Hand-over note: long-reach handling arm

I spent the day with an integrator who builds cells that load rough castings into machining centres and stack the finished parts. They want a floor-standing six-axis industrial robot arm that we list in our catalogue. One arm should serve two machines and a pallet without a track. We should plan for 400 a year.

What they need:
- Payload 35 kg with gripper. The centre of mass lies up to 150 mm beyond the tool face and 150 mm to the side.
- Reach 2,538 mm from the swing axis to the wrist centre.
- Speeds of at least 160°/s in swing, 120°/s at the shoulder, 160°/s at the elbow and 220°/s at each wrist axis.
- A full circle of swing, with no dead sector.
- The last 800 mm, with the wrist straight, must pass a round 300 mm machine opening at any roll angle.
- Return to a taught point within 0.1 mm, approached the same way.
- Less than 700 kg, for their hall crane.
- It holds its load when power fails, and knows its position after a weekend switched off.
- If the control fails, mechanical stops hold the swing, shoulder and elbow against full motor torque.
- Any motor can be changed without parting a joint.

What it meets:
- Tools to ISO 9409-1-80-6-M8.
- Steel floor plates with eight M20 threads, at ±210 by ±170 mm and ±122 by ±228 mm.
- Their control cabinet: 400 V, 4 kW on average.
- At the elbow, grippers need one air line at 5 bar and 15 signal wires of 1 A.

The halls are dusty, and oil drips from the castings.

On our side: we are machine builders with castings and machining as our trade. We can't grind gear teeth.

---

## What the reach does to each joint

The load weighs 35 × 9.81 = 343 N. Its centre is √(325² + 150²) = 358 mm from the wrist centre, which lies 175 mm behind the tool face. I estimate 145 kg for the lower arm, 54 for the elbow with its motors, 24 for the forearm and 8 for the wrist head.

- Wrist: 343 × 0.358 + 8 for the head = 131 N m.
- Elbow: 343 × 1.60 + 360 for the links = 910 N m.
- Shoulder: 343 × 2.75 + 2,040 for the links = 2,980 N m.

| Axis | Holding, N m | Rated / peak, N m | Motor and ratio | Speed |
|---|---|---|---|---|
| Swivel | 0 | 840 / 2,500 | 3 kW, 107 | 180°/s |
| Shoulder | 2,980 | 3,100 / 7,700 | 4.4 kW, 129 | 139.5°/s |
| Elbow | 910 | 1,000 / 3,000 | 3 kW, 121 | 178°/s |
| Roll | 131 | 147 / 390 | 750 W, 88 | 250°/s |
| Bend | 131 | 147 / 390 | 750 W, 88 | 250°/s |
| Twist | 343 × 0.15 = 51 | 82 / 178 | 750 W, 67 | 360°/s |

The three big joints use bought cycloidal reducers and the wrist uses strain wave units. Their own main bearings carry the joints, with a further ball bearing each at roll and bend. At rest the swivel's bearing sees about 3.4 kN m of overturning.

## Keeping weight off the far end

The links are 1,150 and 1,225 mm long, with a 210 mm offset at the elbow and the shoulder 145 mm forward: 145 + 1,150 + √(1,225² + 210²) = 2,538 mm.

| Choice | Alternative | Why it loses |
|---|---|---|
| Elbow motor at the elbow | Motor at the base, with a parallel rod | Saves 14 × 9.81 × 1.15 = 158 N m, 5% of the shoulder's rating. A rod linkage locks when it lies in line, and this elbow turns 286° |
| Wrist motors behind the elbow | Bend and twist motors at the wrist | Adds 6.6 × 9.81 × 1.2 = 78 N m at the elbow, less what the shafts weigh. Their cables would cross a joint that rolls ±360° |
| Large shoulder drive | Spring balancer | On estimated masses the drive holds the load alone, with 4% in hand. A balancer would give more margin, but adds pivots and must follow 225° of travel |
| Harness through the swivel | Loop round the outside | A full turn at 250 mm radius needs 1.57 m of sweeping cable |

## A wrist that passes the machine opening

Three motors stand in a triangle behind the elbow. One turns the forearm through a hollow reducer and a steel tube. The other two drive a 25 mm tube and, inside it, a 12 mm shaft. Mitre gears at the wrist, and three spur gears for the twist, lead these drives to the bend and twist reducers.

The aluminium forearm outgrows its steel shafts by about 0.23 mm over 600 mm and 40 K. Both shafts therefore part at sliding splines inside its flange, and are located at their mitre gears.

The forearm is an 82 mm tube with a 64 mm bore, cast in one with the wrist drum. At the start of the plain tube the load and head bring 320 N m at rest: 320,000 / 34,000 mm³ = 9 MPa. The widest point on roll is the rim of the wrist cover, 94 mm to the side and 85 mm from the bend axis. It sweeps 2 × √(94² + 85²) = 254 mm.

## A full circle with a stop in it

A fixed block 30 mm long and a dog of 36 mm at 212 mm radius would end the swing at ±171°. Here the dog pushes a block along a slot, 40 mm each way, so the stop comes at ±182°.

The block carries two soft aluminium crush pins of 34 mm. Each stands firm to about 908 mm² × 105 MPa = 95 kN, while the motor's peak brings 2,500 / 0.212 = 11.8 kN. A swing at 180°/s with full load and reach brings about 3.2 kJ, and the motor's push adds 11.8 kN × 28 mm = 0.3 kJ. The pin can shorten by 28 mm at a mean of about 135 kN, and so takes 3.8 kJ. A 32 mm pin would take 120 kN × 28 mm = 3.4 kJ, which is too little. As the pin shortens it swells to about 47 mm, so the slot is 56 mm wide near its ends. The block's foot is 76 mm long, which leaves it 32 mm to go when the pad touches: enough for the pad's 3 mm and the pin's 28. A foot of 90 mm would wedge in the slot's rounded corners after 25 to 27 mm. A third pin of the same size stops the shoulder at the rear. Steel pins with urethane sleeves serve the other ends. Stops are changed after a crash.

## Castings, plain brackets and unground teeth

At 400 a year, patterns and cores pay for the hollow links, while steel dies would not. Castings get 1.5° of general draft and 3 mm of stock on machined faces.

| Pieces | Material | Process and what it asks |
|---|---|---|
| Base | Cast iron | Sand casting; one core |
| Turret, lower arm | Ductile iron | Sand casting; core openings, flat seats |
| Elbow housing, forearm, wrist head and cover | Aluminium A356 | Sand casting; drafted rooms, bored seats |
| Motor plate, roll flange | Aluminium 6061-T6 | Milled; turned |
| Spur gears | 42CrMo4, hardened and tempered bar | Turned, fits ground, hobbed last |
| Shafts, tubes, couplings | 42CrMo4 | Turned, seats ground; run-out for spline tools |
| Stop block, keeper, dog | 42CrMo4 | Milled or turned |
| Crush pins | Aluminium 1050-H14 | Sawn, tapped |
| Tool flange, cable tube; zero block | C45 | Turned; milled |
| Brackets, 4 and 6 mm | S235 | Laser-cut and bent |
| Covers, 2 mm | DC01 | Laser-cut |
| Gaskets and cuffs; boot | NBR | Die-cut; moulded |

Hobbing last means that no quench distorts the teeth. All spur gears sit ahead of a reducer, which divides their play by 34.86 at the swivel and by 80 at the wrist.

The lower arm is a box of about 214 by 94 mm with 18 mm walls. The shoulder's peak gives 7,700,000 / 463,000 mm³ = 17 MPa.

## Cables, air and stored position

The harness enters at a rear panel, rises through a 64 mm tube in the swivel and follows the arm to the elbow. It carries 17 user wires and an 8 mm air hose. Nothing runs along the forearm. Between its saddles 930 mm of loose cores take the swing: 180° / 0.93 m = 194° a metre.

Every motor has a spring brake and an absolute encoder. A lithium cell under a hatch keeps the encoders counting.

## Building and servicing it

1. Fit the stop block, swivel reducer and cable tube to the base, then the floor cover, and anchor the base.
2. Add the turret, swivel motor, shoulder reducer, lower arm and shoulder motor.
3. Hang the elbow housing with its reducer, then fit its motor, the roll drive and the rear shafts.
4. Build forearm and wrist on the bench, set the mitre gears with rings and shims, and slide the unit onto its splines.
5. Fit the wrist motors, brackets, harness, panel and hatch.

Each motor leaves outward with its pinion or input gear, and the joint stays bolted. The link must be propped first, since the brake leaves too.

## Against the brief

| Target | Verdict |
|---|---|
| 35 kg at the stated offset | To be tested. On estimated masses every axis holds it within its rated torque, but the shoulder has only 4% in hand and the elbow 9%, so the links must be weighed |
| Reach | Met: 2,538 mm |
| Speeds | Met: 180, 139.5, 178, 250, 250 and 360°/s |
| Full circle | Met: ±180°, stops at ±182° |
| 300 mm opening | Met: 254 mm, without the user's own gripper hose |
| 0.1 mm | To be tested. Swivel tooth play of 0.16 mm becomes 0.16 / 83 / 34.86 × 2,896 = 0.16 mm at the load if the approach reverses |
| Under 700 kg | Not shown: 600 kg is the specified figure; base and turret must be added up with the links |
| Holding without power | To be tested at full stretch; first confirm that the shoulder's brake holds 2,980 / 129 = 23 N m |
| Position kept | Met: six encoders at 0.03 mA use 13 mAh in 72 hours; even a half-AA lithium cell holds about 1,000 |
| Stops against motor torque | Swivel met, 11.8 against 95 kN; shoulder's rear pin met, 7.7 / 0.233 = 33 against 95 kN. The steel pins see about 38 kN at the shoulder and 15 at the elbow: their M24 studs must be worked out in bending, then tested |
| Motor change | Met for all six |
| Tool face, floor plate | Met. With the arm toward a corner, the shoulder's peak adds 7,700,000 × √((210 / 236,000)² + (170 / 324,000)²) = 8.0 kN to the most loaded anchor |
| 400 V, 4 kW average | Voltage met; the average is to be tested on their cycle |
| Air and wires at the elbow | Met: 5 bar, 17 wires of 1 A |
| Dust and oil | Seals, gaskets and boot fitted; to be tested |
| 400 a year, no tooth grinding | No grinding: met, spur teeth are hobbed and mitre gears bought. Machining hours for 400 a year are still to be worked out |

Three more points stay open:
- A swing at 180°/s with full load and reach, and the motor still pushing, uses 3.5 of the 3.8 kJ that a crush pin takes. It needs a crash test. If a failed control lets the motor reach its 5,000 rpm, the swing runs at 280°/s and brings 3.2 × (280 / 180)² = 7.7 kJ: the pins must take more, or the amplifier needs a speed limit of its own.
- If the upright stretch of harness took all the twist, it would see about 420° a metre against the 430° its cores bear. The share that the loop below takes must be worked out, and the harness needs a life test.
- The twist shafts whirl at an estimated 5,800 rpm, a fifth above their top speed of 4,800. The give of their bearings has yet to be included.

design.py (build123d, millimetres) builds the pieces and their assembly, and ends with product, the parts list, where each made piece names the folder of its shop programs. Its other words: bodies: what moves as one, the first standing still; joins: how the copies of a body hold; joints: a tree, each at 0 in the pose drawn; stops: copies that meet at the end of a range; couples: gears, screws, belts and cables; followers: pushed along until they touch; order: each copy with the way it comes from, and how far; show: about six seconds of the product at work; stands: false if it is held, hung or bolted down; mounted: what a wall, door or bench holds; carries: the load of its use; yearly: how many are made in a year; spec: the ratings, loads, sizes and flows of such a product; drives: what moves each axis; tools: tool points with their payload; harnesses: wires and cables with their ends, holds and runs, cut to length. Part 1 of 5:

FILE: design.py
"""Six-axis industrial robot, 35 kg at a reach of 2538 mm."""
import math
from bisect import bisect
from collections import defaultdict, namedtuple
from functools import cache
from itertools import accumulate

from build123d import *


# ---------------------------------------------------------------- axes
SHOULDER_X, SHOULDER_Z = 145, 540
ARM_LENGTH = 1150
ELBOW_OFFSET = 210
FOREARM_LENGTH = 1225
FLANGE_X = 175
SWIVEL_POSE, SHOULDER_POSE, ELBOW_POSE = 20, -37, -19.5
RANGES = {"swivel": (-180, 180), "shoulder": (-90, 135), "elbow": (-80, 206), "roll": (-360, 360), "bend": (-125, 125), "twist": (-360, 360)}
PAYLOAD_KG = 35

# ---------------------------------------------------------------- shop practice
STOCK = 3  # machining allowance on castings
DRAFT = 1.5
SLIP = 0.04  # play of a pilot
TIGHT = 0.02  # interference of a hub or bearing seat
SNUG = 0.01  # interference of a key or a small bearing, and play of a ring or hub that slides on
PRESS = 0.04  # interference of a pin or sleeve that nothing else holds
PITCH = {3: 0.5, 4: 0.7, 5: 0.8, 6: 1, 8: 1.25, 10: 1.5, 12: 1.75, 16: 2, 20: 2.5, 24: 3}
CLEARANCE = {3: 3.4, 4: 4.5, 5: 5.5, 6: 6.6, 8: 9, 10: 11, 12: 13.5, 16: 17.5, 20: 22, 24: 26}
CAP_HEAD = {3: (5.5, 2.5), 4: (7, 3), 5: (8.5, 4), 6: (10, 5), 8: (13, 6), 10: (16, 8), 12: (18, 10), 16: (24, 14), 20: (30, 17)}  # ISO 4762: head, key
BUTTON_HEAD = {4: (7.6, 2.2, 2.5), 5: (9.5, 2.75, 3), 6: (10.5, 3.3, 4), 8: (14, 4.4, 5)}  # ISO 7380: head, height, key
DOWELS = {6: (16, 8), 10: (22, 12)}  # by diameter: length, and how much of it is pressed in
KEYS = {10: (3, 3, 1.8), 16: (5, 5, 3), 20: (4, 4, 2), 24: (8, 7, 4), 25: (4, 4, 2), 35: (10, 8, 5)}  # DIN 6885 keys by shaft: width, height, depth in the shaft; 20 and 25 are tubes and take a small one
# Zero of each axis: on swivel, shoulder, elbow and bend a setting pin passes from one link into the other; on roll and twist a two-pin gauge bridges the joint
ZERO_PIN, GAUGE_PIN, GAUGE_SPAN, GAUGE_ANGLE = 8, 4, 38, 30

# ---------------------------------------------------------------- bought drives
# A reducer lies along z from its output face; a motor's shaft points along z from its flange.
Reducer = namedtuple("Reducer", "name ratio flange_d body_d output_d start flange end length bore floor case_pcd case_m kg")
SWIVEL_UNIT = Reducer("hollow cycloidal reducer RV-200C with centre gear, 34.86 to 1, 1960 N m", 34.86, 345, 280, 240, 8, (41, 71), 95, 95, 101, 70, 316, 12, (24, 31.6, 1.6))
SHOULDER_UNIT = Reducer("cycloidal reducer RV-320E with input gear, 129 to 1, 3136 N m", 129, 325, 284, 245, 7, (40, 70), 103, 115, 52, 0, 304, 12, (15, 29.3, 1.1))
ELBOW_UNIT = Reducer("cycloidal reducer RV-125N with input gear, 121 to 1, 1225 N m", 121, 221, 186, 160, 6, (33, 55), 73, 80, 40, 0, 204, 10, (5, 8.9, 0.55))
ROLL_UNIT = Reducer("strain wave reducer, high-torque hollow unit 32, 80 to 1, 153 N m", 80, 147, 115, 97, 5, (34, 45), 57, 57, 55, 8, 132, 5, (1.7, 2.1, 0.5))
BEND_UNIT = Reducer("strain wave reducer, high-torque shaft unit 32, 80 to 1, 153 N m", 80, 147, 115, 97, 5, (11, 22), 52, 52, 55, 16, 132, 5, (1.5, 1.9, 0.5))
TWIST_UNIT = Reducer("strain wave reducer, high-torque shaft unit 25, 80 to 1, 82 N m", 80, 110, 86, 70, 5, (10, 20), 44, 44, 41, 20, 99, 5, (0.8, 0.9, 0.2))
Motor = namedtuple("Motor", "name square plate pilot pcd m shaft shaft_length stator brake encoder encoder_d end_m kg")
LARGE_MOTOR = Motor("AC servo motor 400 V 4.4 kW, 28.4 N m, 3000 rpm, with 24 V brake and absolute encoder", 180, 18, 114.3, 200, 12, 35, 60, 180, 232, 275, 110, 8, (13, 6, 3.5, 0.5))
MIDDLE_MOTOR = Motor("AC servo motor 400 V 3 kW, 9.8 N m, 5000 rpm, with 24 V brake and absolute encoder", 130, 12, 110, 145, 8, 24, 55, 178, 248, 288, 84, 8, (8, 3.2, 2.4, 0.4))
SMALL_MOTOR = Motor("AC servo motor 400 V 750 W, 2.39 N m, 6000 rpm, with 24 V brake and absolute encoder", 80, 8, 70, 90, 6, 16, 30, 75, 118, 152, 76, 5, (1.7, 0.7, 0.7, 0.2))

# ---------------------------------------------------------------- gears and bearings
SWIVEL_MODULE, SWIVEL_PINION_TEETH, SWIVEL_WHEEL_TEETH = 2, 27, 83
WRIST_MODULE, WRIST_PINION_TEETH, ROLL_TEETH, BEND_TEETH, TWIST_TEETH, TRANSFER_TEETH = 1.5, 38, 42, 42, 32, 28
BACKLASH = 0.08
SWIVEL_CENTRES = SWIVEL_MODULE * (SWIVEL_PINION_TEETH + SWIVEL_WHEEL_TEETH) / 2
TRANSFER_CENTRES = WRIST_MODULE * TRANSFER_TEETH
BEND_SPLINE, TWIST_SPLINE = (0.8, 28), (0.5, 17)  # involute, 20 degrees: module, teeth
BEARINGS = {"6700": (10, 15, 4), "6800": (10, 19, 5), "6900": (10, 22, 6), "6701": (12, 18, 4), "6804": (20, 32, 7), "6904": (20, 37, 9), "6805": (25, 37, 7), "6909": (45, 68, 12),
            "6810": (50, 65, 7), "6916": (80, 110, 16)}
Seal = namedtuple("Seal", "shaft outside width")  # DIN 3760
SWIVEL_SEAL, ROLL_SEAL, BEND_SEAL = Seal(70, 100, 10), Seal(80, 110, 10), Seal(55, 68, 8)
SHIM = 1  # nominal pack behind a mitre gear; 0.5 to 1.5 in steps of 0.05
TRUNK_D, ARM_TRUNK_D, LEADS_D, SHOULDER_LEADS_D = 38, 32, 21, 15  # bores of the harness saddles
CUFF_SADDLE_D, BOOT_SADDLE_D = 37, 42  # and of those that grip it through rubber


# ================================================================ modelling aids
def facing_up(z, x=0, y=0):
    return Plane((x, y, z), x_dir=(1, 0, 0), z_dir=(0, 0, 1))


def facing_down(z, x=0, y=0):
    return Plane((x, y, z), x_dir=(1, 0, 0), z_dir=(0, 0, -1))


def facing_right(y, x=0, z=0):
    return Plane((x, y, z), x_dir=(1, 0, 0), z_dir=(0, -1, 0))


def facing_left(y, x=0, z=0):
    return Plane((x, y, z), x_dir=(1, 0, 0), z_dir=(0, 1, 0))


def facing_front(x, y=0, z=0):
    return Plane((x, y, z), x_dir=(0, 1, 0), z_dir=(1, 0, 0))


def facing_rear(x, y=0, z=0):
    return Plane((x, y, z), x_dir=(0, -1, 0), z_dir=(-1, 0, 0))


def radial(angle, x, radius):
    """A plane that looks outward from the x axis."""
    way = Vector(0, *polar(1, angle))
    return Plane(Vector(x, 0, 0) + way * radius, x_dir=(1, 0, 0), z_dir=way)


def circle_of(pcd, angles):
    return [polar(pcd / 2, a) for a in angles]


def corners(u, v):
    return [(u, v), (-u, v), (-u, -v), (u, -v)]


def flipped(spots):
    """The same spots, seen from the other side."""
    return [(u, -v) for u, v in spots]


def figure(points):
    """A face through corners (u, v), or (u, v, radius) where they are rounded; a number gives a disc of that diameter."""
    if isinstance(points, (int, float)):
        return Face(Wire.make_circle(points / 2))
    with BuildSketch() as sketch:
        Polygon(*[p[:2] for p in points], align=None)
        for u, v, radius in (p for p in points if len(p) == 3):
            fillet(sketch.vertices().sort_by_distance((u, v, 0))[0], radius)
    return sketch.sketch.face()


def rounded_rectangle(width, height, radius):
    return figure([(*p, radius) for p in corners(width / 2, height / 2)])


def turned(profile, plane=Plane.XY):
    """The profile (radius, height) revolved about the plane's normal."""
    return plane.location * Solid.revolve(Plane.XZ.location * figure(profile), 360, Axis.Z)


def ring(bore, outside, low, high, edge=0.3):
    """The profile of a plain ring with broken outer edges."""
    r = outside / 2
    return [(bore / 2, low), (r - edge, low), (r, low + edge), (r, high - edge), (r - edge, high), (bore / 2, high)]


def boss(plane, d, depth, above=STOCK, draft=3):
    """A drafted round boss that stands `above` the plane and reaches `depth` under it."""
    return turned([(0, above), (d / 2, above, 2), (d / 2 + (depth + above) * math.tan(math.radians(draft)), -depth), (0, -depth)], plane)


def pad(plane, width, height, radius, depth, above=STOCK, draft=2):
    """The same with a rounded oblong outline."""
    grow = (depth + above) * math.tan(math.radians(draft))
    top = plane.offset(above).location * rounded_rectangle(width, height, radius)
    root = plane.offset(-depth).location * rounded_rectangle(width + 2 * grow, height + 2 * grow, radius + grow)
    return Solid.make_loft([top.outer_wire(), root.outer_wire()], ruled=True)


def drafted(points, plane, height, draft=DRAFT):
    """An outline raised from the parting plane with draft; a negative height goes the other way."""
    return Solid.extrude_taper(plane.location * figure(points), plane.z_dir * height, draft)


def blend(shapes, radius):
    """Adds the shapes to the part that is being built, and rounds the seams that they make."""
    add(shapes)
    fillet(edges(Select.NEW), radius)


# Machined features. Each starts at its plane, whose normal points to the tool.
CENTRE = [(0, 0)]
Seat = namedtuple("Seat", "name plane d depth spots fit lead above spigot", defaults=(0, CENTRE, False, 0, STOCK + 1, 0))  # bore, spot face, or the ring round a spigot
Flat = namedtuple("Flat", "name plane width height radius depth above", defaults=(10, 0, STOCK + 1))  # face or oblong pocket
Holes = namedtuple("Holes", "name plane spots d depth above blind", defaults=(0, False))  # drilled through, or blind in the jig
Taps = namedtuple("Taps", "name plane spots m depth through pitch", defaults=(False, None))
Reams = namedtuple("Reams", "name plane spots d depth through in_jig", defaults=(False, False))  # in the jig the drill is more pointed, and the reamer goes to its cone
Groove = namedtuple("Groove", "name plane d depth width")  # for a circlip; depth to its lower flank


def gauge_hole(plane):
    return Reams("zero gauge", plane, CENTRE, GAUGE_PIN, 5, in_jig=True)


def pitch_of(taps):
    return taps.pitch or PITCH[taps.m]


def pilot_of(cut):
    """Diameter and full depth of the drill that goes before a tap or reamer."""
    if isinstance(cut, Taps):
        return round(cut.m - pitch_of(cut) + 0.01, 1), cut.depth + (0 if cut.through else 2 * pitch_of(cut))
    return round(cut.d - 0.2, 1), cut.depth + (0 if cut.through or cut.in_jig else 1)


def room_of(cut):
    """The solids that a machined feature takes away."""
    if isinstance(cut, Flat):
        floor = cut.plane.offset(-cut.depth).location * rounded_rectangle(cut.width, cut.height, cut.radius)
        return [Solid.extrude(floor, cut.plane.z_dir * (cut.depth + cut.above))]
    if isinstance(cut, Groove):
        return [Solid.make_cylinder(cut.d / 2, cut.width, cut.plane.offset(-cut.depth))]
    if isinstance(cut, Seat) and cut.spigot:
        r = cut.spigot / 2
        profile = [(r - cut.lead, cut.above), (cut.d / 2, cut.above), (cut.d / 2, -cut.depth), (r, -cut.depth), *[(r, -cut.lead), (r - cut.lead, 0)] * bool(cut.lead)]
    elif isinstance(cut, Seat) and cut.lead:
        r = cut.d / 2
        profile = [(0, cut.above), (r + cut.lead, cut.above), (r + cut.lead, 0), (r, -cut.lead), (r, -cut.depth), (0, -cut.depth)]
    elif isinstance(cut, (Seat, Holes)):
        cone = cut.d / 2 * math.tan(math.radians(31)) * (isinstance(cut, Holes) and cut.blind)
        profile = [(0, cut.above), (cut.d / 2, cut.above), (cut.d / 2, -cut.depth), (0, -cut.depth - cone)]
    else:
        r, (pilot, deep) = (cut.m if isinstance(cut, Taps) else cut.d) / 2, pilot_of(cut)
        cone = pilot / 2 * math.tan(math.radians(31 if isinstance(cut, Reams) and cut.in_jig else 20))
        bottom = [(0, -deep)] if cut.through else [*[(pilot / 2, -cut.depth)] * (deep > cut.depth), (pilot / 2, -deep), (0, -deep - cone)]
        profile = [(0, 0), (r, 0), (r, -cut.depth), *bottom]
    tool = turned(profile)
    return [cut.plane.location * Pos(*spot) * tool for spot in cut.spots]


def machine(*cuts):
    """Cuts the features into the part that is being built."""
    holes = [room for cut in cuts if isinstance(cut, (Holes, Taps, Reams)) for room in room_of(cut)]
    for rooms in [room_of(cut) for cut in cuts if isinstance(cut, (Seat, Flat, Groove))] + [holes] * bool(holes):
        add(rooms, mode=Mode.SUBTRACT)


def threads_of(cuts):
    return [{"male": False, "d": t.m, "pitch": pitch_of(t), "from": t.plane.from_local_coords((u, v, 0)), "to": t.plane.from_local_coords((u, v, -t.depth))}
            for t in cuts if isinstance(t, Taps) for u, v in t.spots]


# Sculpted bodies: rows of (x, y0, y1, z0, z1, fullness, height of the parting).
def cross_section(x, y0, y1, z0, z1, n, mid, slope):
    y, half, halves = (y0 + y1) / 2, (y1 - y0) / 2, []
    for high, power in zip((z1 - mid, z0 - mid), n):
        lean = min(slope * abs(high), 0.6 * half)
        turns = [k * math.pi / 400 for k in range(401)]
        rise = [abs(math.sin(t)) ** (2 / power) if 0 < k < 400 else 0 for k, t in enumerate(turns)]
        fine = [Vector(x, y + (half - lean * r) * math.copysign(abs(math.cos(t)) ** (2 / power), math.cos(t)), mid + high * r) for t, r in zip(turns, rise)]
        run = [0, *accumulate((b - a).length for a, b in zip(fine, fine[1:]))]
        spots = [(bisect(run, s := run[-1] * k / 12) - 1, s) for k in range(1, 12)]
        points = [fine[0], *(fine[i] + (fine[i + 1] - fine[i]) * ((s - run[i]) / (run[i + 1] - run[i])) for i, s in spots), fine[-1]]
        ways = [Vector(0, -lean, way * high).normalized() * (run[-1] / 12) for way in (1, -1)]
        halves.append(Edge.make_spline(points, ways, parameters=list(range(13)), scale=False))
    return Wire(halves)


def barrel(row, depth):
    """Rows that close an end as a barrel about z."""
    x, y0, y1, z0, z1, n, mid = row
    return [(x + depth * (1 - math.sqrt(1 - f * f)), y0 * f, y1 * f, mid + (z0 - mid) * (1 - (1 - f) ** 4 * 1.3), mid + (z1 - mid) * (1 - (1 - f) ** 4 * 1.3), n, mid)
            for f in (0.12, 0.2, 0.3, 0.4, 0.5, 0.6, 0.7, 0.8, 0.87, 0.93, 0.97, 0.99, 1)]


def evened(rows):
    """Rows at even steps, on curves through the given ones that never overshoot."""
    flat = [(*r[:5], *(r[5] if isinstance(r[5], tuple) else (r[5], r[5])), r[6]) for r in rows]
    steps = [math.hypot(b[0] - a[0], max(abs(v - u) for u, v in zip(a[1:5], b[1:5]))) for a, b in zip(flat, flat[1:])]
    rates = [[(v - u) / h for u, v in zip(a, b)] for a, b, h in zip(flat, flat[1:], steps)]
    slopes = [rates[0], *([2 * p * q / (p + q) if p * q > 0 else 0 for p, q in zip(a, b)] for a, b in zip(rates, rates[1:])), rates[-1]]
    out, count = [], min(max(round(sum(steps) / 15), 12), 40)
    for i in range(count):
        s, k = i * sum(steps) / (count - 1), 0
        while k < len(steps) - 1 and s > steps[k]:
            s, k = s - steps[k], k + 1
        t, h = s / steps[k], steps[k]
        r = [(1 + 2 * t) * (1 - t) ** 2 * a + t * (1 - t) ** 2 * h * p + t * t * (3 - 2 * t) * b + t * t * (t - 1) * h * q for a, b, p, q in zip(flat[k], flat[k + 1], slopes[k], slopes[k + 1])]
        out.append((*r[:5], (r[5], r[6]), r[7]))
    return out


def sculpted(rows, at=Plane.XY):
    """A smooth, drafted solid lofted along x through the rows."""
    rows = evened(rows)
    near = [(rows[max(k - 1, 0)], rows[min(k + 1, len(rows) - 1)]) for k in range(len(rows))]
    steep = [min(math.hypot(1, max(abs(b[1] - a[1]), abs(b[2] - a[2])) / (b[0] - a[0])), 4) for a, b in near]
    return Solid.make_loft([at * cross_section(*r, math.tan(math.radians(DRAFT)) * s) for r, s in zip(rows, steep)])


# Sheet metal. An outline runs anticlockwise; a fold hangs a further leaf on its edge a-b, with u outward and v along that edge.
Leaf = namedtuple("Leaf", "outline holes taps windows folds", defaults=((), (), (), ()))  # holes (u, v, d), taps (u, v, m)
Fold = namedtuple("Fold", "a b angle leaf")


def fold_edge(fold):
    return Pos(*fold.a) * Rot(0, 0, math.degrees(math.atan2(fold.b[1] - fold.a[1], fold.b[0] - fold.a[0])) - 90)


def fold_centre(fold, t):
    """Height of the bend's axis; the inner radius is one thickness."""
    return 2 * t if fold.angle > 0 else -t


def folded(fold, t):
    """Where the fold's leaf lies on the leaf that carries it."""
    return fold_edge(fold) * Pos(0, 0, fold_centre(fold, t)) * Rot(0, -fold.angle, 0) * Pos(0, 0, -fold_centre(fold, t))


def leaf_face(leaf, tapped=True):
    with BuildSketch() as sketch:
        add(figure(leaf.outline))
        for u, v, d in [*leaf.holes, *(leaf.taps if tapped else ())]:
            with Locations((u, v)):
                Circle(d / 2, mode=Mode.SUBTRACT)
        for window in leaf.windows:
            add(figure(window), mode=Mode.SUBTRACT)
    return sketch.sketch.face()


def sheet_part(leaf, t):
    with BuildPart() as sheet:
        extrude(leaf_face(leaf), t, dir=(0, 0, 1))
        for fold in leaf.folds:
            length = math.dist(fold.a, fold.b)
            edge = Plane.YZ.location * figure([(0, 0), (length, 0), (length, t), (0, t)])
            add(fold_edge(fold) * Solid.revolve(edge, abs(fold.angle), Axis((0, 0, fold_centre(fold, t)), (0, -fold.angle, 0))))
            add(folded(fold, t) * sheet_part(fold.leaf, t))
    return sheet.part


def strip(length, width, radius=0):
    """The outline of a plain leaf, with its free corners rounded."""
    r = (radius,) if radius else ()
    return [(0, 0), (length, 0, *r), (length, width, *r), (0, width)]


# Gear teeth: involute, 20 degrees.
def half_gap(module, teeth, r, backlash):
    """Degrees from the middle of a gap to its flank, at this radius."""
    pitch_r, pressure = module * teeth / 2, math.radians(20)
    roll = math.acos(min(pitch_r * math.cos(pressure) / r, 1))
    return math.degrees((math.pi * module / 2 + backlash) / (2 * pitch_r) - (math.tan(pressure) - pressure) + math.tan(roll) - roll)


def tooth_gap(module, teeth):
    """The gap that is centred on +x."""
    pitch_r = module * teeth / 2
    base, root, tip = pitch_r * math.cos(math.radians(20)), pitch_r - 1.25 * module, pitch_r + 1.2 * module

    def flank(r, side):
        return polar(r, side * half_gap(module, teeth, r, BACKLASH))

    start = max(base, root)
    radii = [start + (tip - start) * k / 4 for k in range(5)]
    with BuildSketch() as gap:
        with BuildLine():
            for side in (1, -1):
                Spline(*[flank(r, side) for r in radii])
                if start > root:
                    Line(flank(root, side), flank(start, side))
            Line(flank(root, 1), flank(root, -1))
            Line(flank(tip, 1), flank(tip, -1))
        make_face()
    return gap.sketch.face()


def cut_teeth(module, teeth, low, high):
    """Cuts spur teeth into the part that is being built; a tooth points along +x."""
    gap = Solid.extrude(Pos(0, 0, low) * tooth_gap(module, teeth), Vector(0, 0, high - low))
    add([Rot(0, 0, (k + 0.5) * 360 / teeth) * gap for k in range(teeth)], mode=Mode.SUBTRACT)


def spline_bore(module, teeth):
    """The corners of the broached hole that slides on such teeth."""
    radii = [module * (teeth / 2 + k) for k in (-1, 0, 1.2)]
    return [polar(r, (k + 0.5) * 360 / teeth + side * half_gap(module, teeth, r, 0)) for k in range(teeth) for side in (-1, 1) for r in radii[::side]]


def keyway_top(shaft):
    width, height, sunk = KEYS[shaft]
    return shaft / 2 + height - sunk + 0.2


def cut_keyway(shaft, low, high):
    """Cuts a hub's keyway, on +x."""
    width = KEYS[shaft][0]
    add(Solid.make_box(keyway_top(shaft), width, high - low, Plane((0, -width / 2, low))), mode=Mode.SUBTRACT)


def key_seat(shaft, length, z):
    """The keyway of a shaft along z, on +x."""
    width, height, sunk = KEYS[shaft]
    return Flat("keyway", Plane((shaft / 2, 0, z), x_dir=(0, 0, 1), z_dir=(1, 0, 0)), length + 0.1, width - SNUG, width / 2 - TIGHT, sunk, 1)


def key_in(shaft, z):
    """Where a key lies in that keyway."""
    return Plane((shaft / 2 - KEYS[shaft][2], 0, z), x_dir=(0, 0, 1), z_dir=(1, 0, 0)).location


# ================================================================ base
FOOT_T, BOX_REAR, BOX_HALF, BOX_TOP = 26, -392, 148, 245
DECK_UNDER, SWIVEL_Z, HATCH_Z = 165, 195, 256
FOOT_CORNER = [(214, 108, 30), (241, 140, 20), (241, 206, 25), (196, 256, 25), (108, 256, 15), (88, 232, 15)]
BASE_CONE = [(0, FOOT_T), (213, FOOT_T), (205, FOOT_T + 6, 8), (190, 231, 2.5), (184.5, 234, 2.5), (184, 260, 3), (0, 260)]
BASE_ROOM = [(0, -20), (172, -20), (172, 20), (160, 166, 20), (108, 166), (104, DECK_UNDER - STOCK), (33, DECK_UNDER - STOCK), (33, SWIVEL_Z + STOCK), (116, SWIVEL_Z + STOCK, 2),
             (117, 204), (131, 204), (135, 192, 4), (175, 192, 6), (176.5, 280), (0, 280)]
RIB_ANGLES, RIB_TOP = (50, 130, 230, 310), 192
ANCHORS, ANCHOR_Z = corners(210, 170) + corners(122, 228), 24
HATCH_X, ZERO_X, ZERO_Z, PANEL_Z = -314, -172, 222, 136
PANEL_OPENING, HATCH_OPENING = (246, 180, 16), (66, 100, 8)  # width, height, corner
ZERO_DOWEL, SWIVEL_ZERO = [(-8, -2)], (-163, -149.5)
# The swivel turns more than once round, so its dog pushes a block along a slot, under a keeper, until one of the block's crush pins meets the slot's end
DOG_R, DOG_D, DOG_SUNK, DOG_PROUD = 212, 36, 45, 17
SLOT_X, SLOT_FLOOR, STOP_TRAVEL = -213, 187, 40
STOP_BLOCK_L, STOP_BLOCK_W, STOP_BLOCK_H, STOP_FOOT_L, STOP_FOOT_T, STOP_LEDGE = 30, 46, 77, 76, 18, 7  # the foot stays clear of the slot's corners until a pin is crushed
CRUSH_D, CRUSH_L, CRUSH_Z, STOP_PAD_D, STOP_PAD_T = 34, 60, 230, 28, 3
SLOT_END = STOP_TRAVEL + STOP_BLOCK_L / 2 + CRUSH_L + STOP_PAD_T
KEEPER_X, KEEPER_W, KEEPER_L, KEEPER_T = -243.5, 28, 100, 25
KEEPER_TAPS = Taps("keeper screws", facing_up(SLOT_FLOOR + STOP_FOOT_T + 0.5, KEEPER_X), [(-3.5, v) for v in (-36, -12, 12, 36)], 10, 23)
SWIVEL_OUT, SWIVEL_OUT_DOWEL = circle_of(170, range(0, 360, 40)), [(-85, 0)]
PANEL_TAPS = Taps("panel screws", facing_rear(BOX_REAR, 0, PANEL_Z), corners(134, 80) + corners(60, 100), 6, 13)
HATCH_TAPS = Taps("hatch screws", facing_up(HATCH_Z, HATCH_X), corners(42, 52), 5, 10)
ZERO_TAPS = Taps("zero block screws", facing_right(6 - BOX_HALF, ZERO_X, ZERO_Z), [(22, 10), (22, -10)], 8, 14)
TUBE_TAPS = Taps("cable tube screws", facing_down(DECK_UNDER), circle_of(94, range(45, 360, 90)), 6, 12)
FLOOR_COVER_D = 388
FLOOR_TAPS = Taps("floor cover screws", facing_down(6), circle_of(370, range(45, 360, 90)), 5, 10)
BASE_EARTH_TAP = Taps("earth stud", facing_up(200, -296, -28), CENTRE, 6, 14)  # on a lug under the hatch
# Grease goes in on the turret, down through the swivel reducer into a sump in the deck, and out by a plug in the base's side
SUMP_D, SUMP_DEPTH, SUMP_WAYS_PCD, DRAIN_ANGLE, DRAIN_R, DRAIN_Z = 136, 3, 128, 100, 194.5, 179
SWIVEL_DRAIN = Taps("drain plug", Plane(Rot(0, 0, DRAIN_ANGLE) * facing_front(DRAIN_R, 0, DRAIN_Z).location), CENTRE, 14, 13, pitch=1.5)
BASE_CUTS = [
    Flat("sole", facing_down(0), 580, 610, 41),
    Flat("drain notch", facing_down(0, -FLOOR_COVER_D / 2 - 12), 44, 12, 5.5, 4, 1),
    Seat("floor cover recess", facing_down(0), FLOOR_COVER_D + 2, FLOOR_TAPS.plane.origin.Z),
    FLOOR_TAPS,
    Seat("deck underside", facing_down(DECK_UNDER), 212),
    Seat("cable tube pilot", facing_down(DECK_UNDER), 74, 34, fit=True, lead=0.5),
    TUBE_TAPS,
    Seat("reducer collar", facing_up(SWIVEL_Z + 6), 274),
    Seat("reducer pilot", facing_up(SWIVEL_Z + 6), SWIVEL_UNIT.output_d, 6, fit=True, lead=1),
    Holes("reducer bolts", facing_up(SWIVEL_Z), SWIVEL_OUT, CLEARANCE[16], SWIVEL_Z - DECK_UNDER),
    Reams("reducer dowel", facing_up(SWIVEL_Z), SWIVEL_OUT_DOWEL, 10, 12),
    Seat("grease sump", facing_up(SWIVEL_Z), SUMP_D, SUMP_DEPTH, above=1),
    Holes("sump outlet", facing_up(SWIVEL_Z - SUMP_DEPTH), circle_of(SUMP_D - 12, [DRAIN_ANGLE]), 10, SWIVEL_Z - SUMP_DEPTH - DRAIN_Z, blind=True),
    Holes("drain way", SWIVEL_DRAIN.plane, CENTRE, 12, DRAIN_R - SUMP_D / 2 + 12, blind=True),
    SWIVEL_DRAIN,
    Seat("anchor spot faces", facing_up(ANCHOR_Z), 40, 0, ANCHORS, above=10),
    Holes("anchor holes", facing_up(ANCHOR_Z), ANCHORS, CLEARANCE[20], ANCHOR_Z),
    Flat("hatch face", HATCH_TAPS.plane, 130, 150),
    HATCH_TAPS,
    Flat("panel face", PANEL_TAPS.plane, 420, 310, 41, above=12),
    PANEL_TAPS,
    Flat("zero block face", facing_up(ZERO_Z - 22, ZERO_X, ZERO_TAPS.plane.origin.Y - 11), 98, 22, above=62),
    ZERO_TAPS,
    Reams("zero block dowel", ZERO_TAPS.plane, ZERO_DOWEL, 10, 12, in_jig=True),
    Flat("stop slot", facing_up(BOX_TOP, SLOT_X), STOP_BLOCK_W + 0.4, 2 * SLOT_END, 8, BOX_TOP - SLOT_FLOOR, 1),
    *[Flat("crush room", facing_up(BOX_TOP, SLOT_X, side * (SLOT_END - 20)), STOP_BLOCK_W + 10, 40, 8, BOX_TOP - SLOT_FLOOR - STOP_FOOT_T, 1) for side in (1, -1)],  # a crushed pin swells to 47
    Flat("keeper seat", facing_up(BOX_TOP, KEEPER_X + 3), KEEPER_W + 7, KEEPER_L + 1, 8, BOX_TOP - KEEPER_TAPS.plane.origin.Z, 2),
    KEEPER_TAPS,
    Holes("weep hole", facing_left(BOX_HALF, SLOT_X, SLOT_FLOOR + 5), CENTRE, 8, BOX_HALF - SLOT_END),
    Seat("earth spot face", BASE_EARTH_TAP.plane, 24),
    BASE_EARTH_TAP,
]


@cache
def base_body():
    quarter = FOOT_CORNER
    half = quarter + [(-x, y, r) for x, y, r in reversed(quarter)]
    rear = BOX_REAR - 5.9
    with BuildPart() as body:
        add(drafted([(0, BOX_HALF), (rear, BOX_HALF, 8), (rear, -BOX_HALF, 8), (0, -BOX_HALF)], facing_up(FOOT_T - 1), BOX_TOP - FOOT_T + 1, 1.1))
        fillet(body.edges().group_by(Axis.Z)[-1], 3)
        add(turned(BASE_CONE))
        blend(drafted(half + [(-x, -y, r) for x, y, r in half], facing_up(FOOT_T), -FOOT_T - STOCK, 2), 8)
        for angle in RIB_ANGLES:
            root, top = Pos(215, 0, FOOT_T) * rounded_rectangle(92, 22, 7), Pos(189, 0, RIB_TOP) * rounded_rectangle(40, 15, 5)
            blend(Rot(0, 0, angle) * Solid.make_loft([root.outer_wire(), top.outer_wire()], ruled=True), 3)
        blend(pad(HATCH_TAPS.plane, 104, 124, 10, 16), 5)
        add(Rot(0, 0, 5) * pad(facing_up(256, 0, -182), 52, 10, 3, 26, 0, 1.1))
    return body.part


@cache
def base_room():
    with BuildPart() as room:
        add(pad(facing_rear(BOX_REAR - 20, 0, PANEL_Z), *PANEL_OPENING, 330, 0, 0))
        add(Solid.make_cylinder(196, 100, facing_up(164)), mode=Mode.SUBTRACT)
        add(pad(facing_down(164, SLOT_X + 5), 120, 2 * BOX_HALF, 4, 80, 0, 0), mode=Mode.SUBTRACT)  # solid round the stop slot
        earth = BASE_EARTH_TAP.plane
        add(pad(earth.shift_origin(earth.origin + (10, 0, 0)), 52, 32, 8, 24, 2, 0), mode=Mode.SUBTRACT)
        add(turned(BASE_ROOM))
        add(pad(HATCH_TAPS.plane, *HATCH_OPENING, 40, 24, 0))
    return room.part


def make_base():
    with BuildPart() as base:
        add(base_body())
        add(base_room(), mode=Mode.SUBTRACT)
        machine(*BASE_CUTS)
    return base.part


# ================================================================ turret
TURRET_Z = SWIVEL_Z + SWIVEL_UNIT.flange[1]
TURRET_PARTING, SKIRT_TOP, LEDGE_Z, ROOF_Z, TURRET_TOP = TURRET_Z - STOCK, 300, 331, 326, 345
SWIVEL_MOTOR_ANGLE, SWIVEL_MOTOR_Z = 150, 440
SHOULDER_OUT_Y, SHOULDER_MOTOR_Y = -165, -22
SHOULDER_FACE_Y = SHOULDER_OUT_Y + SHOULDER_UNIT.flange[1]
TURRET_DISC = [(0, SKIRT_TOP - 5), (201, SKIRT_TOP - 5), (198, LEDGE_Z + 2, 10), (138, LEDGE_Z + 2, 6), (128, TURRET_TOP, 8), (0, TURRET_TOP)]
TURRET_DRUM = [(0, 0), (164, 0, 3), (166, -52, 25), (128, -79, 8), (0, -79)]
TURRET_WEB = [(-8, 310), (215, 290), (240, 372, 40), (296, 480), (-12, 500)]
TURRET_TOE = [(170, 292), (205, 298), (217, 316), (259, 326, 3), (263, 336, 3), (232, 389), (205, 378), (170, 360)]  # its upper face is square to the path of the arm's stop pin
TURRET_HEEL = [(-5, 520), (-5, 578), (-72, 572, 3), (-71, 561, 3)]
GEAR_ROOM = [(0, 240), (137, 240), (136, ROOF_Z, 8), (62, ROOF_Z), (60, ROOF_Z - STOCK), (33, ROOF_Z - STOCK), (33, 365), (0, 365)]
SHOULDER_ROOM = [(0, 25), (139, 25), (139, -32), (128, -38), (126, -50, 6), (50, -50), (50, -100), (0, -100)]
PAD_X, PAD_Y, PAD_Z = 108, 225, 303
BOOT_SEAT_D, DOG_ROOF = 80, 9
SWIVEL_MOTOR_SEAT = Plane(Rot(0, 0, SWIVEL_MOTOR_ANGLE) * Pos(SWIVEL_CENTRES, 0, SWIVEL_MOTOR_Z))
SHOULDER_SEAT = facing_right(SHOULDER_FACE_Y, SHOULDER_X, SHOULDER_Z)
SHOULDER_MOTOR_SEAT = facing_left(SHOULDER_MOTOR_Y, SHOULDER_X, SHOULDER_Z)
SWIVEL_CASE = circle_of(SWIVEL_UNIT.case_pcd, [*range(15, 106, 15), *range(195, 301, 15)])
SWIVEL_CASE_DOWEL = circle_of(SWIVEL_UNIT.case_pcd, [0])
SHOULDER_CASE_DOWEL = circle_of(SHOULDER_UNIT.case_pcd, [0])


def motor_taps(plane, motor, depth):
    return Taps("motor screws", plane, circle_of(motor.pcd, range(45, 360, 90)), motor.m, depth)


def grease_port(plane, spots, depth):
    return Taps("grease ports", plane, spots, 10, depth, True, 1)


SWIVEL_MOTOR_TAPS = motor_taps(SWIVEL_MOTOR_SEAT, MIDDLE_MOTOR, 16)
SHOULDER_MOTOR_TAPS = motor_taps(SHOULDER_MOTOR_SEAT, LARGE_MOTOR, 15)
SHOULDER_CASE_TAPS = Taps("reducer bolts", SHOULDER_SEAT, circle_of(SHOULDER_UNIT.case_pcd, [11.25 + 22.5 * k for k in range(16)]), 12, 24)
PAD_TAPS = [Taps("transport bracket threads", side(y, 0, PAD_Z), corners(PAD_X, 20), 12, 20) for side, y in ((facing_right, -PAD_Y), (facing_left, PAD_Y))]
EYE_TAP = Taps("eye bolt", facing_up(724, 206, -56), CENTRE, 20, 34)
POST_TAPS = Taps("harness post screws", facing_up(SKIRT_TOP + 2, -228, -25), [(0, -14), (0, 14)], 8, 16)
BRACKET_TAPS = Taps("bracket screws", facing_up(340, -163, -143), [(-14, 0), (14, 0)], 8, 16)
SHOULDER_STOP_TAP = Taps("crush pin stud", facing_up(347, -88, -174), CENTRE, 10, 15)
LEAD_POST_TAPS = Taps("lead post screws", facing_up(340, -110, 165), [(-14, 0), (14, 0)], 8, 16)
LEDGE_TAP = Taps("equipment thread", facing_up(335, 132, -132), CENTRE, 8, 14)
TURRET_PORTS = [grease_port(facing_up(TURRET_TOP), circle_of(200, (50, 210)), 22), grease_port(SHOULDER_MOTOR_SEAT, [(108, 0), (0, -108)], 26)]
TURRET_CUTS = [
    Flat("underside", facing_down(TURRET_Z), 640, 560, 41),
    Seat("swivel reducer pilot", facing_down(TURRET_Z), SWIVEL_UNIT.body_d, 26, fit=True, lead=1),
    Seat("seal boss", facing_down(ROOF_Z), 128),
    Seat("seal seat", facing_down(ROOF_Z), 100, 10, fit=True, lead=1),
    Seat("boot seat", facing_down(ROOF_Z + 10), BOOT_SEAT_D, 13),
    Reams("swivel dowel", facing_down(TURRET_Z), SWIVEL_CASE_DOWEL, 10, 12),
    Reams("zero pin", facing_down(TURRET_Z, *SWIVEL_ZERO), CENTRE, ZERO_PIN, BRACKET_TAPS.plane.origin.Z + STOCK - TURRET_Z, True),
    Seat("dog seat", facing_down(TURRET_Z, DOG_R), DOG_D, DOG_SUNK, fit=True, lead=1),
    Holes("knock-out hole", facing_down(TURRET_Z + DOG_SUNK, DOG_R + 8), CENTRE, 12, DOG_ROOF),
    Holes("swivel case bolts", facing_down(TURRET_Z), flipped(SWIVEL_CASE), CLEARANCE[12], LEDGE_Z + 2 - TURRET_Z),
    Seat("bolt spot faces", facing_up(LEDGE_Z), 22, 0, SWIVEL_CASE, above=26),
    Flat("swivel motor face", SWIVEL_MOTOR_SEAT, 140, 140, 16),
    Seat("swivel motor pilot", SWIVEL_MOTOR_SEAT, MIDDLE_MOTOR.pilot, 5, fit=True, lead=0.5),
    Seat("pinion bearing seat", SWIVEL_MOTOR_SEAT.offset(-78), 68 + SNUG, 17.5, fit=True, lead=0.5),
    Seat("pinion way", SWIVEL_MOTOR_SEAT.offset(-95.5), 62, 19.5),
    Seat("pinion relief", facing_down(TURRET_Z + 26), 60, ROOF_Z - TURRET_Z - 26, flipped([polar(SWIVEL_CENTRES - 0.2, SWIVEL_MOTOR_ANGLE)]), above=1),
    SWIVEL_MOTOR_TAPS,
    TURRET_PORTS[0],
    *[cut for taps, d in ((BRACKET_TAPS, 62), (SHOULDER_STOP_TAP, 56)) for cut in (Seat("boss face", taps.plane, d), taps)],
    Seat("eye bolt face", EYE_TAP.plane, 50),
    EYE_TAP,
    LEDGE_TAP,
    Flat("lead post face", LEAD_POST_TAPS.plane, 72, 30),
    LEAD_POST_TAPS,
    Flat("harness post face", POST_TAPS.plane, 50, 80),
    POST_TAPS,
    Seat("shoulder face", SHOULDER_SEAT, 340),
    Seat("shoulder reducer pilot", SHOULDER_SEAT, SHOULDER_UNIT.body_d, 35, fit=True, lead=1),
    SHOULDER_CASE_TAPS,
    Reams("shoulder dowel", SHOULDER_SEAT, SHOULDER_CASE_DOWEL, 10, 12),
    Seat("shoulder motor face", SHOULDER_MOTOR_SEAT, 280),
    Seat("shoulder motor pilot", SHOULDER_MOTOR_SEAT, LARGE_MOTOR.pilot, 5, fit=True, lead=0.5),
    SHOULDER_MOTOR_TAPS,
    TURRET_PORTS[1],
    *[cut for taps in PAD_TAPS for cut in (Flat("transport pads", taps.plane, 300, 110, above=8), taps)],
]


@cache
def turret_body():
    with BuildPart() as body:
        for z, inset in ((TURRET_PARTING, 0), (SKIRT_TOP - 4, 1), (SKIRT_TOP, 5)):
            with BuildSketch(facing_up(z, -12)):
                Ellipse(257 - inset, 215 - inset)
        loft(ruled=True)
        blend(turned(TURRET_DISC), 6)
        add([pad(facing_up(338, x, y), 36, 60, 5, 338 - TURRET_PARTING, 0, 1.2) for x, y in corners(PAD_X, PAD_Y - 27)])
        blend(pad(SWIVEL_MOTOR_SEAT, 132, 132, 16, SWIVEL_MOTOR_Z - 315, draft=1.2), 8)
        blend(pad(POST_TAPS.plane, 34, 58, 10, 8), 2)
        add([boss(taps.plane, d, taps.plane.origin.Z - TURRET_PARTING, draft=2) for taps, d in ((BRACKET_TAPS, 52), (SHOULDER_STOP_TAP, 46))])
        add(pad(LEAD_POST_TAPS.plane, 54, 22, 8, 45))
        add(turned(TURRET_DRUM, SHOULDER_SEAT.offset(STOCK)))
        web = Solid.extrude(facing_right(-90).location * figure(TURRET_WEB), Vector(0, 48, 0))
        blend(web.fillet(8, web.edges().filter_by(Axis.Y, reverse=True)), 5)
        extrude(facing_right(-120).location * figure(TURRET_TOE), 70, dir=(0, 1, 0))
        extrude(facing_right(-80).location * figure(TURRET_HEEL), 22, dir=(0, 1, 0))
        add(boss(LEDGE_TAP.plane, 30, 40, 0, 2))
        add(pad(facing_up(TURRET_Z + DOG_SUNK + DOG_ROOF, DOG_R), 50, 56, 14, 28, 0))  # over the dog
        for x in (70, 200):  # gussets under the shoulder motor
            reach = 45 if x < 100 else 60
            extrude(facing_front(x - 9).location * figure([(-50, 296), (reach, 296), (reach, 346 if x < 100 else 304), (-32, 420), (-50, 420)]), 18, dir=(1, 0, 0))
        blend(boss(EYE_TAP.plane, 46, 62), 6)
    return body.part


@cache
def turret_room():
    with BuildPart() as room:
        add(turned(GEAR_ROOM))
        add(turned([(0, 25), (50, 25), (46, -78, 8), (28, -78), (27, -125), (0, -125)], SWIVEL_MOTOR_SEAT))
        add(turned(SHOULDER_ROOM, SHOULDER_SEAT))
    return room.part


def make_turret():
    with BuildPart() as turret:
        add(turret_body())
        add(turret_room(), mode=Mode.SUBTRACT)
        machine(*TURRET_CUTS)
    return turret.part


# ================================================================ lower arm: x runs from shoulder to elbow, y to the rear, z outward
ARM_PARTING, SHOULDER_FLOOR, ELBOW_FACE, ELBOW_OUT = 158, 195, 160, 132
SHOULDER_HUB_R, ELBOW_HUB_R, ARM_WALL = 170, 118, 18
ARM_FULL = (5, 6)
ARM_WAIST = [(40, 166, 138, 222), (110, 149, 138, 229), (200, 127, 137, 229), (310, 113, 130, 224), (530, 107, 120, 214), (750, 104, 114, 204), (950, 105, 112, 196),
             (1050, 111, 112, 192), (1120, 117, 112, 190)]  # x, half width, inner face, outer face
ARM_ROWS = [*barrel((-SHOULDER_HUB_R, -SHOULDER_HUB_R, SHOULDER_HUB_R, 138, 214, ARM_FULL, ARM_PARTING), SHOULDER_HUB_R),
            *[(x, -half, half, inner, outer, ARM_FULL, ARM_PARTING) for x, half, inner, outer in ARM_WAIST],
            *reversed(barrel((ARM_LENGTH + ELBOW_HUB_R, -ELBOW_HUB_R, ELBOW_HUB_R, 112, 189, ARM_FULL, ARM_PARTING), -ELBOW_HUB_R))]
SHOULDER_DISH = [(0, SHOULDER_FLOOR), (122, SHOULDER_FLOOR, 8), (158, 240), (0, 240)]
ELBOW_SCOOP = [(0, ELBOW_FACE), (280, ELBOW_FACE, 25), (335, 205), (0, 205)]
SCOOP_X = 1372
ARM_LUGS = [(238, 126, 1, 34, 16), (990, 124, 1, 14, 16), (1048, 121, -1, 14, 16)]  # x, reach, side, height over and under the parting
ELBOW_PADS = [(946, 110, side, 6, 42) for side in (1, -1)]  # the elbow's stop pin meets these
HUB_BOSSES, HUB_BOSS_Z = circle_of(SHOULDER_UNIT.case_pcd, (276, 220, 164)), 216
ARM_ZEROS = {SHOULDER_UNIT: HUB_BOSSES[:1], ELBOW_UNIT: circle_of(ELBOW_UNIT.case_pcd, [22.5])}  # the setting pin goes on into the flange of the reducer's case
ARM_STOP_TAP = Taps("stop pin", facing_down(141, 204, -21), CENTRE, 24, 40, True)
WINDOWS = [facing_down(138, 310), facing_down(120, 900)]  # core windows
LOWER_PLATE_TAPS = Taps("cable plate screws", facing_up(229, 298), [(0, -48), (0, 48)], 8, 12)
UPPER_PLATE_TAPS = Taps("cable plate screws", facing_up(205, 842), [(0, -48), (0, 48)], 8, 12)
SHOULDER_OUT = [p for a in (80, 260) for p in circle_of(205, [a - 37.5 + 15 * k for k in range(6)]) + circle_of(156, [a - 20, a, a + 20])]
ELBOW_OUT_SPOTS = [p for a in (60, 180, 300) for p in circle_of(134, [a - 27, a - 9, a + 9, a + 27]) + circle_of(94, [a])]
SHOULDER_OUT_DOWEL, ELBOW_OUT_DOWEL = [(90, 0)], [(62, 0)]
HUB_PORTS = {SHOULDER_UNIT: circle_of(92, (30, 210)), ELBOW_UNIT: [(0, -20), (0, 20)]}
ARM_PORTS = [grease_port(facing_up(SHOULDER_FLOOR), HUB_PORTS[SHOULDER_UNIT], 29), grease_port(facing_up(ELBOW_FACE, ARM_LENGTH), HUB_PORTS[ELBOW_UNIT], 27)]
WINDOW_TAPS = [Taps("cover screws", plane, circle_of(84, range(45, 360, 90)), 5, 10) for plane in WINDOWS]
SHOULDER_GRIP, ELBOW_GRIP = 17, 17
SHOULDER_RELIEF, ELBOW_RELIEF = 141, 114  # machined 4 and 5 clear of the heads of the reducers' case screws
ARM_EARTH_TAP = Taps("earth stud", facing_up(229, 350, 24), CENTRE, 6, 14)
ARM_BOSSES = (LOWER_PLATE_TAPS, UPPER_PLATE_TAPS, ARM_EARTH_TAP)
ARM_CUTS = [
    Seat("shoulder screw relief", facing_down(SHOULDER_RELIEF), SHOULDER_UNIT.case_pcd + CAP_HEAD[12][0] + 10, above=8),
    Seat("elbow screw relief", facing_down(ELBOW_RELIEF, ARM_LENGTH), ELBOW_UNIT.case_pcd + CAP_HEAD[10][0] + 10),
    Seat("shoulder case relief", facing_down(-SHOULDER_OUT_Y - 5), SHOULDER_UNIT.body_d + 6, above=30),
    Seat("elbow case relief", facing_down(ELBOW_OUT - 4, ARM_LENGTH), ELBOW_UNIT.body_d + 6, above=20),
    Seat("shoulder pilot", facing_down(-SHOULDER_OUT_Y - 5), SHOULDER_UNIT.output_d, 5, fit=True, lead=1),
    Reams("shoulder dowel", facing_down(-SHOULDER_OUT_Y), SHOULDER_OUT_DOWEL, 10, 12),
    Seat("elbow pilot", facing_down(ELBOW_OUT - 4, ARM_LENGTH), ELBOW_UNIT.output_d, 4, fit=True, lead=1),
    Reams("elbow dowel", facing_down(ELBOW_OUT, ARM_LENGTH), ELBOW_OUT_DOWEL, 10, 12),
    Holes("shoulder bolts", facing_down(-SHOULDER_OUT_Y), flipped(SHOULDER_OUT), CLEARANCE[12], 31),
    Holes("elbow bolts", facing_down(ELBOW_OUT, ARM_LENGTH), ELBOW_OUT_SPOTS, CLEARANCE[10], 40),
    *[cut for taps in WINDOW_TAPS for cut in (Seat("cover seat", taps.plane, 102, above=14), taps)],
    Seat("shoulder counterbores", facing_up(SHOULDER_GRIP - SHOULDER_OUT_Y), 20, 0, SHOULDER_OUT, above=15),
    Seat("elbow counterbores", facing_up(ELBOW_OUT + ELBOW_GRIP, ARM_LENGTH), 18, 0, ELBOW_OUT_SPOTS, above=30),
    *ARM_PORTS,
    Seat("stop pin face", ARM_STOP_TAP.plane, 54, above=6),
    ARM_STOP_TAP,
    Reams("shoulder zero pin", facing_down(SHOULDER_RELIEF), flipped(ARM_ZEROS[SHOULDER_UNIT]), ZERO_PIN, HUB_BOSS_Z - SHOULDER_RELIEF, True),
    Reams("elbow zero pin", facing_down(ELBOW_RELIEF, ARM_LENGTH), flipped(ARM_ZEROS[ELBOW_UNIT]), ZERO_PIN, ELBOW_FACE - ELBOW_RELIEF, True),
    Taps("equipment threads", facing_up(HUB_BOSS_Z), HUB_BOSSES[1:], 8, 12),
    *[cut for taps in ARM_BOSSES for cut in (Seat("boss faces", taps.plane, 36, 0, taps.spots), taps)],
    Flat("gate stub", facing_rear(2 - SHOULDER_HUB_R, 0, ARM_PARTING + 4), 90, 60, above=8),
]


@cache
def arm_body():
    with BuildPart() as body:
        add(sculpted(ARM_ROWS))
        add(turned(SHOULDER_DISH), mode=Mode.SUBTRACT)
        add(turned(ELBOW_SCOOP, facing_up(0, SCOOP_X)), mode=Mode.SUBTRACT)
        add(turned([(0, 134), (30, 134, 2), (33, 129, 2), (73, 129), (77, 125), (92, 125, 3), (93, 100), (0, 100)], facing_up(0, ARM_LENGTH)), mode=Mode.SUBTRACT)
        for x, reach, side, over, under in ARM_LUGS + ELBOW_PADS:
            outline = [(u + x, v + side * (reach - 17), 6) for u, v in corners(21, 17)]
            add([drafted(outline, facing_up(ARM_PARTING), height, 1.1) for height in (over, -under)])
        add(Pos(ARM_LENGTH, 0) * Rot(0, 0, 22.5) * drafted([(u + ELBOW_HUB_R - 4, v, 4) for u, v in corners(11, 16)], facing_up(ARM_PARTING), -30))
        add([boss(facing_up(HUB_BOSS_Z, *spot), 18, 28, 0) for spot in HUB_BOSSES])
        blend([boss(taps.plane.shift_origin(taps.plane.from_local_coords(spot)), 26, 14) for taps in ARM_BOSSES for spot in taps.spots], 4)
    return body.part


@cache
def arm_room():
    with BuildPart() as room:
        add(sculpted([(x, ARM_WALL - half, half - ARM_WALL, inner + ARM_WALL, outer - ARM_WALL, 4, (inner + outer) / 2 - 6) for x, half, inner, outer in ARM_WAIST[1:-1]]))
        add(Solid.make_cylinder(166, 300), mode=Mode.SUBTRACT)
        add(Solid.make_cylinder(340, 300, facing_up(0, SCOOP_X)), mode=Mode.SUBTRACT)
        add(turned([(0, 167), (58, 167, 3), (62, 162, 3), (115, 162), (119, 157), (141, 157, 3), (142, 146), (141, 115), (0, 115)]))
        add(turned([(0, 10), (34, 10), (26, -38, 4), (0, -38)], ARM_STOP_TAP.plane), mode=Mode.SUBTRACT)
        for plane in WINDOWS:
            add(turned([(0, 10), (68, 10), (52, -22), (0, -22)], plane), mode=Mode.SUBTRACT)
            add(turned([(0, 40), (33, 40), (35, -29), (0, -29)], plane))
    return room.part


def make_lower_arm():
    with BuildPart() as arm:
        add(arm_body())
        add(arm_room(), mode=Mode.SUBTRACT)
        machine(*ARM_CUTS)
    return arm.part


# ================================================================ elbow housing: x is the forearm's axis
PLATE_REAR, HOUSING_REAR, ROLL_OUT_X, ROLL_BEARING_X, ROLL_GAUGE_X, ROOT_END = 75, 95, 200, 463, 478, 492
ELBOW_FACE_Y, ELBOW_MOTOR_Y, SIDE_PAD_Y = ELBOW_UNIT.flange[1] - ELBOW_OUT, 10, 101
GEAR_CASE_ROWS = [(HOUSING_REAR - STOCK, -87, 97, -96, 96, 4, 0), (135, -87, 95, -95, 95, 3.6, 0), (170, -86, 86, -86, 86, 2.3, 0), (203, -73, 73, -73, 73, 2, 0),
                  (235, -67, 67, -67, 67, 2, 0), (262, -60, 60, -60, 60, 2, 0)]
ROOT_TUBE = [(0, 215), (64.5, 215), (64.5, 464), (66, 468), (66, ROOT_END + STOCK), (0, ROOT_END + STOCK)]
ELBOW_DRUM = [(0, STOCK - ELBOW_FACE_Y), (113, STOCK - ELBOW_FACE_Y), (115, 0), (114.5, -ELBOW_MOTOR_Y - STOCK, 6), (0, -ELBOW_MOTOR_Y - STOCK)]
NECK_NEAR, NECK_FAR, NECK_BACK = 44, 8, [(99, -30), (99, -92, 12), (20, -106)]
ELBOW_NECK = [(20, -180), (100, -250), (146, -166, 60), (190, -134, 30), (250, -134, 30), (256, -80, 30), (290, -30), *NECK_BACK]

# A wide flange along the neck's back ties the drum to the gear case's side walls; on the far side it is dished round the motor
NECK_FLANGE, NECK_FLANGE_NEAR, NECK_FLANGE_FAR = [(20, -170), (104, -170), (92, -120, 24), (165, -78), (165, -30), *NECK_BACK], 72, 56
MOTOR_DISH = [(0, NECK_FAR), (118, NECK_FAR, 20), (178, NECK_FAR + 60), (0, NECK_FAR + 60)]
ELBOW_FLOOR, ROLL_FLOAT = 12, 1  # floor of the grease room, under the motor screws; room behind the roll bearing's outer ring
ROLL_ROOM = [(0, 60), (71, 60), (71, 163, 4), (54, 163), (52, 210), (52, 445), (50, 457), (50, 530), (0, 530)]
ELBOW_ROOM = [(0, 110), (90, 110), (90, 60), (86, 54), (84, ELBOW_FLOOR, 8), (48, ELBOW_FLOOR), (48, -40), (0, -40)]
NECK_ROOM = [(40, -190), (92, -226), (134, -154, 20), (184, -115, 20), (227, -115, 10), (236, -76, 8), (203, -83, 20), (165, -96, 20), (110, -102), (40, -135)]
ELBOW_SEAT = facing_right(ELBOW_FACE_Y, 0, -ELBOW_OFFSET)
ELBOW_MOTOR_SEAT = facing_left(ELBOW_MOTOR_Y, 0, -ELBOW_OFFSET)
ELBOW_CASE_TAPS = Taps("reducer bolts", ELBOW_SEAT, circle_of(ELBOW_UNIT.case_pcd, [11.25 + 22.5 * k for k in range(16)]), 10, 21)
ELBOW_CASE_DOWEL = circle_of(ELBOW_UNIT.case_pcd, [0])
ELBOW_MOTOR_TAPS = motor_taps(ELBOW_MOTOR_SEAT, MIDDLE_MOTOR, 15)
WRIST_MOTORS = {"roll": (-30, ROLL_TEETH), "bend": (210, BEND_TEETH), "twist": (90, TWIST_TEETH)}  # bearing from the axis, seen from behind; teeth of the wheel
MOTOR_SPOTS = {axis: polar(WRIST_MODULE * (WRIST_PINION_TEETH + teeth) / 2, angle) for axis, (angle, teeth) in WRIST_MOTORS.items()}
PLATE_TAPS = Taps("motor plate screws", facing_rear(HOUSING_REAR), [(s * u, v) for s in (1, -1) for u, v in ((85, 24), (56, 76), (46, -74))], 6, 15)
PLATE_DOWELS = [(76, 52), (-76, 52)]
ROLL_CASE_TAPS = Taps("roll reducer screws", facing_rear(ROLL_OUT_X - ROLL_UNIT.flange[0]), circle_of(ROLL_UNIT.case_pcd, range(15, 360, 30)), 5, 11)
ELBOW_BRACKET_TAPS = Taps("bracket screws", facing_right(-SIDE_PAD_Y), [(136, -58), (171, -58), (141, 27), (173, 27)], 6, 12)
GUARD_TAPS = Taps("guard screws", facing_right(-SIDE_PAD_Y), [(120, 77), (136, 61), (168, 61), (184, 77)], 6, 12)
LEAD_PLATE_TAPS = Taps("lead plate screws", facing_left(SIDE_PAD_Y), flipped([(136, -58), (171, -58), (131, 50)]), 6, 12)
SADDLE_EAR = 12  # from the bore to the screw
TOP_SADDLE_TAPS = Taps("saddle screws", facing_up(72, 275), [(s * (ARM_TRUNK_D / 2 + SADDLE_EAR), 0) for s in (1, -1)], 5, 10)
ELBOW_STOP_TAP = Taps("stop pin", facing_right(-SIDE_PAD_Y, 218, -102), CENTRE, 24, 38)
STOP_RIB = [(208, -106), (230, -96), (200, -30), (178, -40)]  # ties the stop pin's boss to the gear case
DRAIN = Plane(facing_right(-82, 130, -84).location * Rot(18, 0, 0))  # outlet of the gear case
DRAIN_CUTS = [grease_port(DRAIN, CENTRE, 10)._replace(through=False), Holes("grease way", DRAIN, CENTRE, 6, 58)]
ROLL_GAUGE = gauge_hole(radial(GAUGE_ANGLE, ROLL_GAUGE_X, 66))
HOUSING_PORTS = [grease_port(ELBOW_MOTOR_SEAT, [(-74, 0), (0, 74)], 24), grease_port(facing_up(98, 120), CENTRE, 20)]
HOUSING_CUTS = [
    Seat("elbow face", ELBOW_SEAT, 234),
    Seat("elbow reducer pilot", ELBOW_SEAT, ELBOW_UNIT.body_d, 20, fit=True, lead=1),
    ELBOW_CASE_TAPS,
    Reams("elbow dowel", ELBOW_SEAT, ELBOW_CASE_DOWEL, 10, 12),
    Flat("bracket pads", facing_right(-SIDE_PAD_Y, 152, 10), 100, 190),
    ELBOW_BRACKET_TAPS,
    GUARD_TAPS,
    Seat("stop pin face", ELBOW_STOP_TAP.plane, 60),
    ELBOW_STOP_TAP,
    Seat("elbow motor face", ELBOW_MOTOR_SEAT, 236),
    Seat("elbow motor pilot", ELBOW_MOTOR_SEAT, MIDDLE_MOTOR.pilot, 5, fit=True, lead=0.5),
    ELBOW_MOTOR_TAPS,
    HOUSING_PORTS[0],
    Flat("lead plate pads", facing_left(SIDE_PAD_Y, 152), 96, 170),
    LEAD_PLATE_TAPS,
    Flat("motor plate face", facing_rear(HOUSING_REAR, 0, 21), 260, 220, 41),
    Seat("gear room", facing_rear(HOUSING_REAR), 150, ROLL_CASE_TAPS.plane.origin.X - HOUSING_REAR),
    Seat("pinion pockets", facing_rear(HOUSING_REAR), 64, 46, list(MOTOR_SPOTS.values())),
    Seat("roll reducer pilot", ROLL_CASE_TAPS.plane, ROLL_UNIT.body_d, 31, fit=True, lead=0.5),
    ROLL_CASE_TAPS,
    PLATE_TAPS,
    Reams("motor plate dowels", PLATE_TAPS.plane, PLATE_DOWELS, 6, 8),
    Seat("root face", facing_front(ROOT_END), 140),
    Seat("roll bearing seat", facing_front(ROOT_END), BEARINGS["6916"][1], ROOT_END - ROLL_BEARING_X + ROLL_FLOAT, fit=True, lead=1),  # H7: the outer ring floats, the reducer locates the tube
    Flat("saddle pad", TOP_SADDLE_TAPS.plane, 84, 44),
    TOP_SADDLE_TAPS,
    Seat("grease port face", HOUSING_PORTS[1].plane, 34),
    HOUSING_PORTS[1],
    *DRAIN_CUTS,
    ROLL_GAUGE,
]


@cache
def housing_body():
    with BuildPart() as body:
        add(sculpted(GEAR_CASE_ROWS, facing_right(0)))
        blend(turned(ROOT_TUBE, facing_front(0)), 8)
        add([drafted(ELBOW_NECK, facing_right(0), height) for height in (NECK_NEAR, -NECK_FAR)])
        add(turned(ELBOW_DRUM, facing_right(0, 0, -ELBOW_OFFSET)))
        add(drafted(NECK_FLANGE, facing_right(0), NECK_FLANGE_NEAR))
        add(drafted(NECK_FLANGE, facing_right(0), -NECK_FLANGE_FAR) - turned(MOTOR_DISH, facing_left(0, 0, -ELBOW_OFFSET)))
        for side, y, top in ((facing_right, -SIDE_PAD_Y, 71), (facing_left, SIDE_PAD_Y, 61)):
            blend([pad(side(y, 153, -58), 58, 22, 10, 55), pad(side(y, 152, (top + 15) / 2), 64, top - 15, 10, top - 5)], 5)
        add([pad(facing_right(-SIDE_PAD_Y, x, 68), 16, 34, 7, depth, draft=1.2) for x, depth in ((120, 60), (184, SIDE_PAD_Y))])
        add([boss(ELBOW_STOP_TAP.plane, 52, 70, draft=2), drafted(STOP_RIB, facing_right(-30), 62)])
        add(boss(facing_right(-90, 130, -84), 22, 90, 0, 1.2) - Solid.make_cylinder(30, 30, DRAIN))
        for x, top, half, deep in ((275, 75, 39, 15), (120, 101, 13, 13)):
            add([drafted([(x + half, top, 3), (x - half, top, 3), (x - half, 55), (x + half, 55)], facing_right(0), side * deep, 3) for side in (1, -1)])
    return body.part


@cache
def housing_room():
    with BuildPart() as room:
        add(turned(ROLL_ROOM, facing_front(0)))
        add(turned(ELBOW_ROOM, facing_right(0, 0, -ELBOW_OFFSET)))
        add(drafted(NECK_ROOM, facing_right(-ELBOW_FLOOR), 21))
    return room.part


def make_elbow_housing():
    with BuildPart() as housing:
        add(housing_body())
        add(housing_room(), mode=Mode.SUBTRACT)
        machine(*HOUSING_CUTS)
    return housing.part


# ================================================================ forearm: one casting from the flange to the drum round the bend axis
FOREARM_START, FLUTE_START, FOREARM_R, FOREARM_PILOT = 550, 610, 41, 84
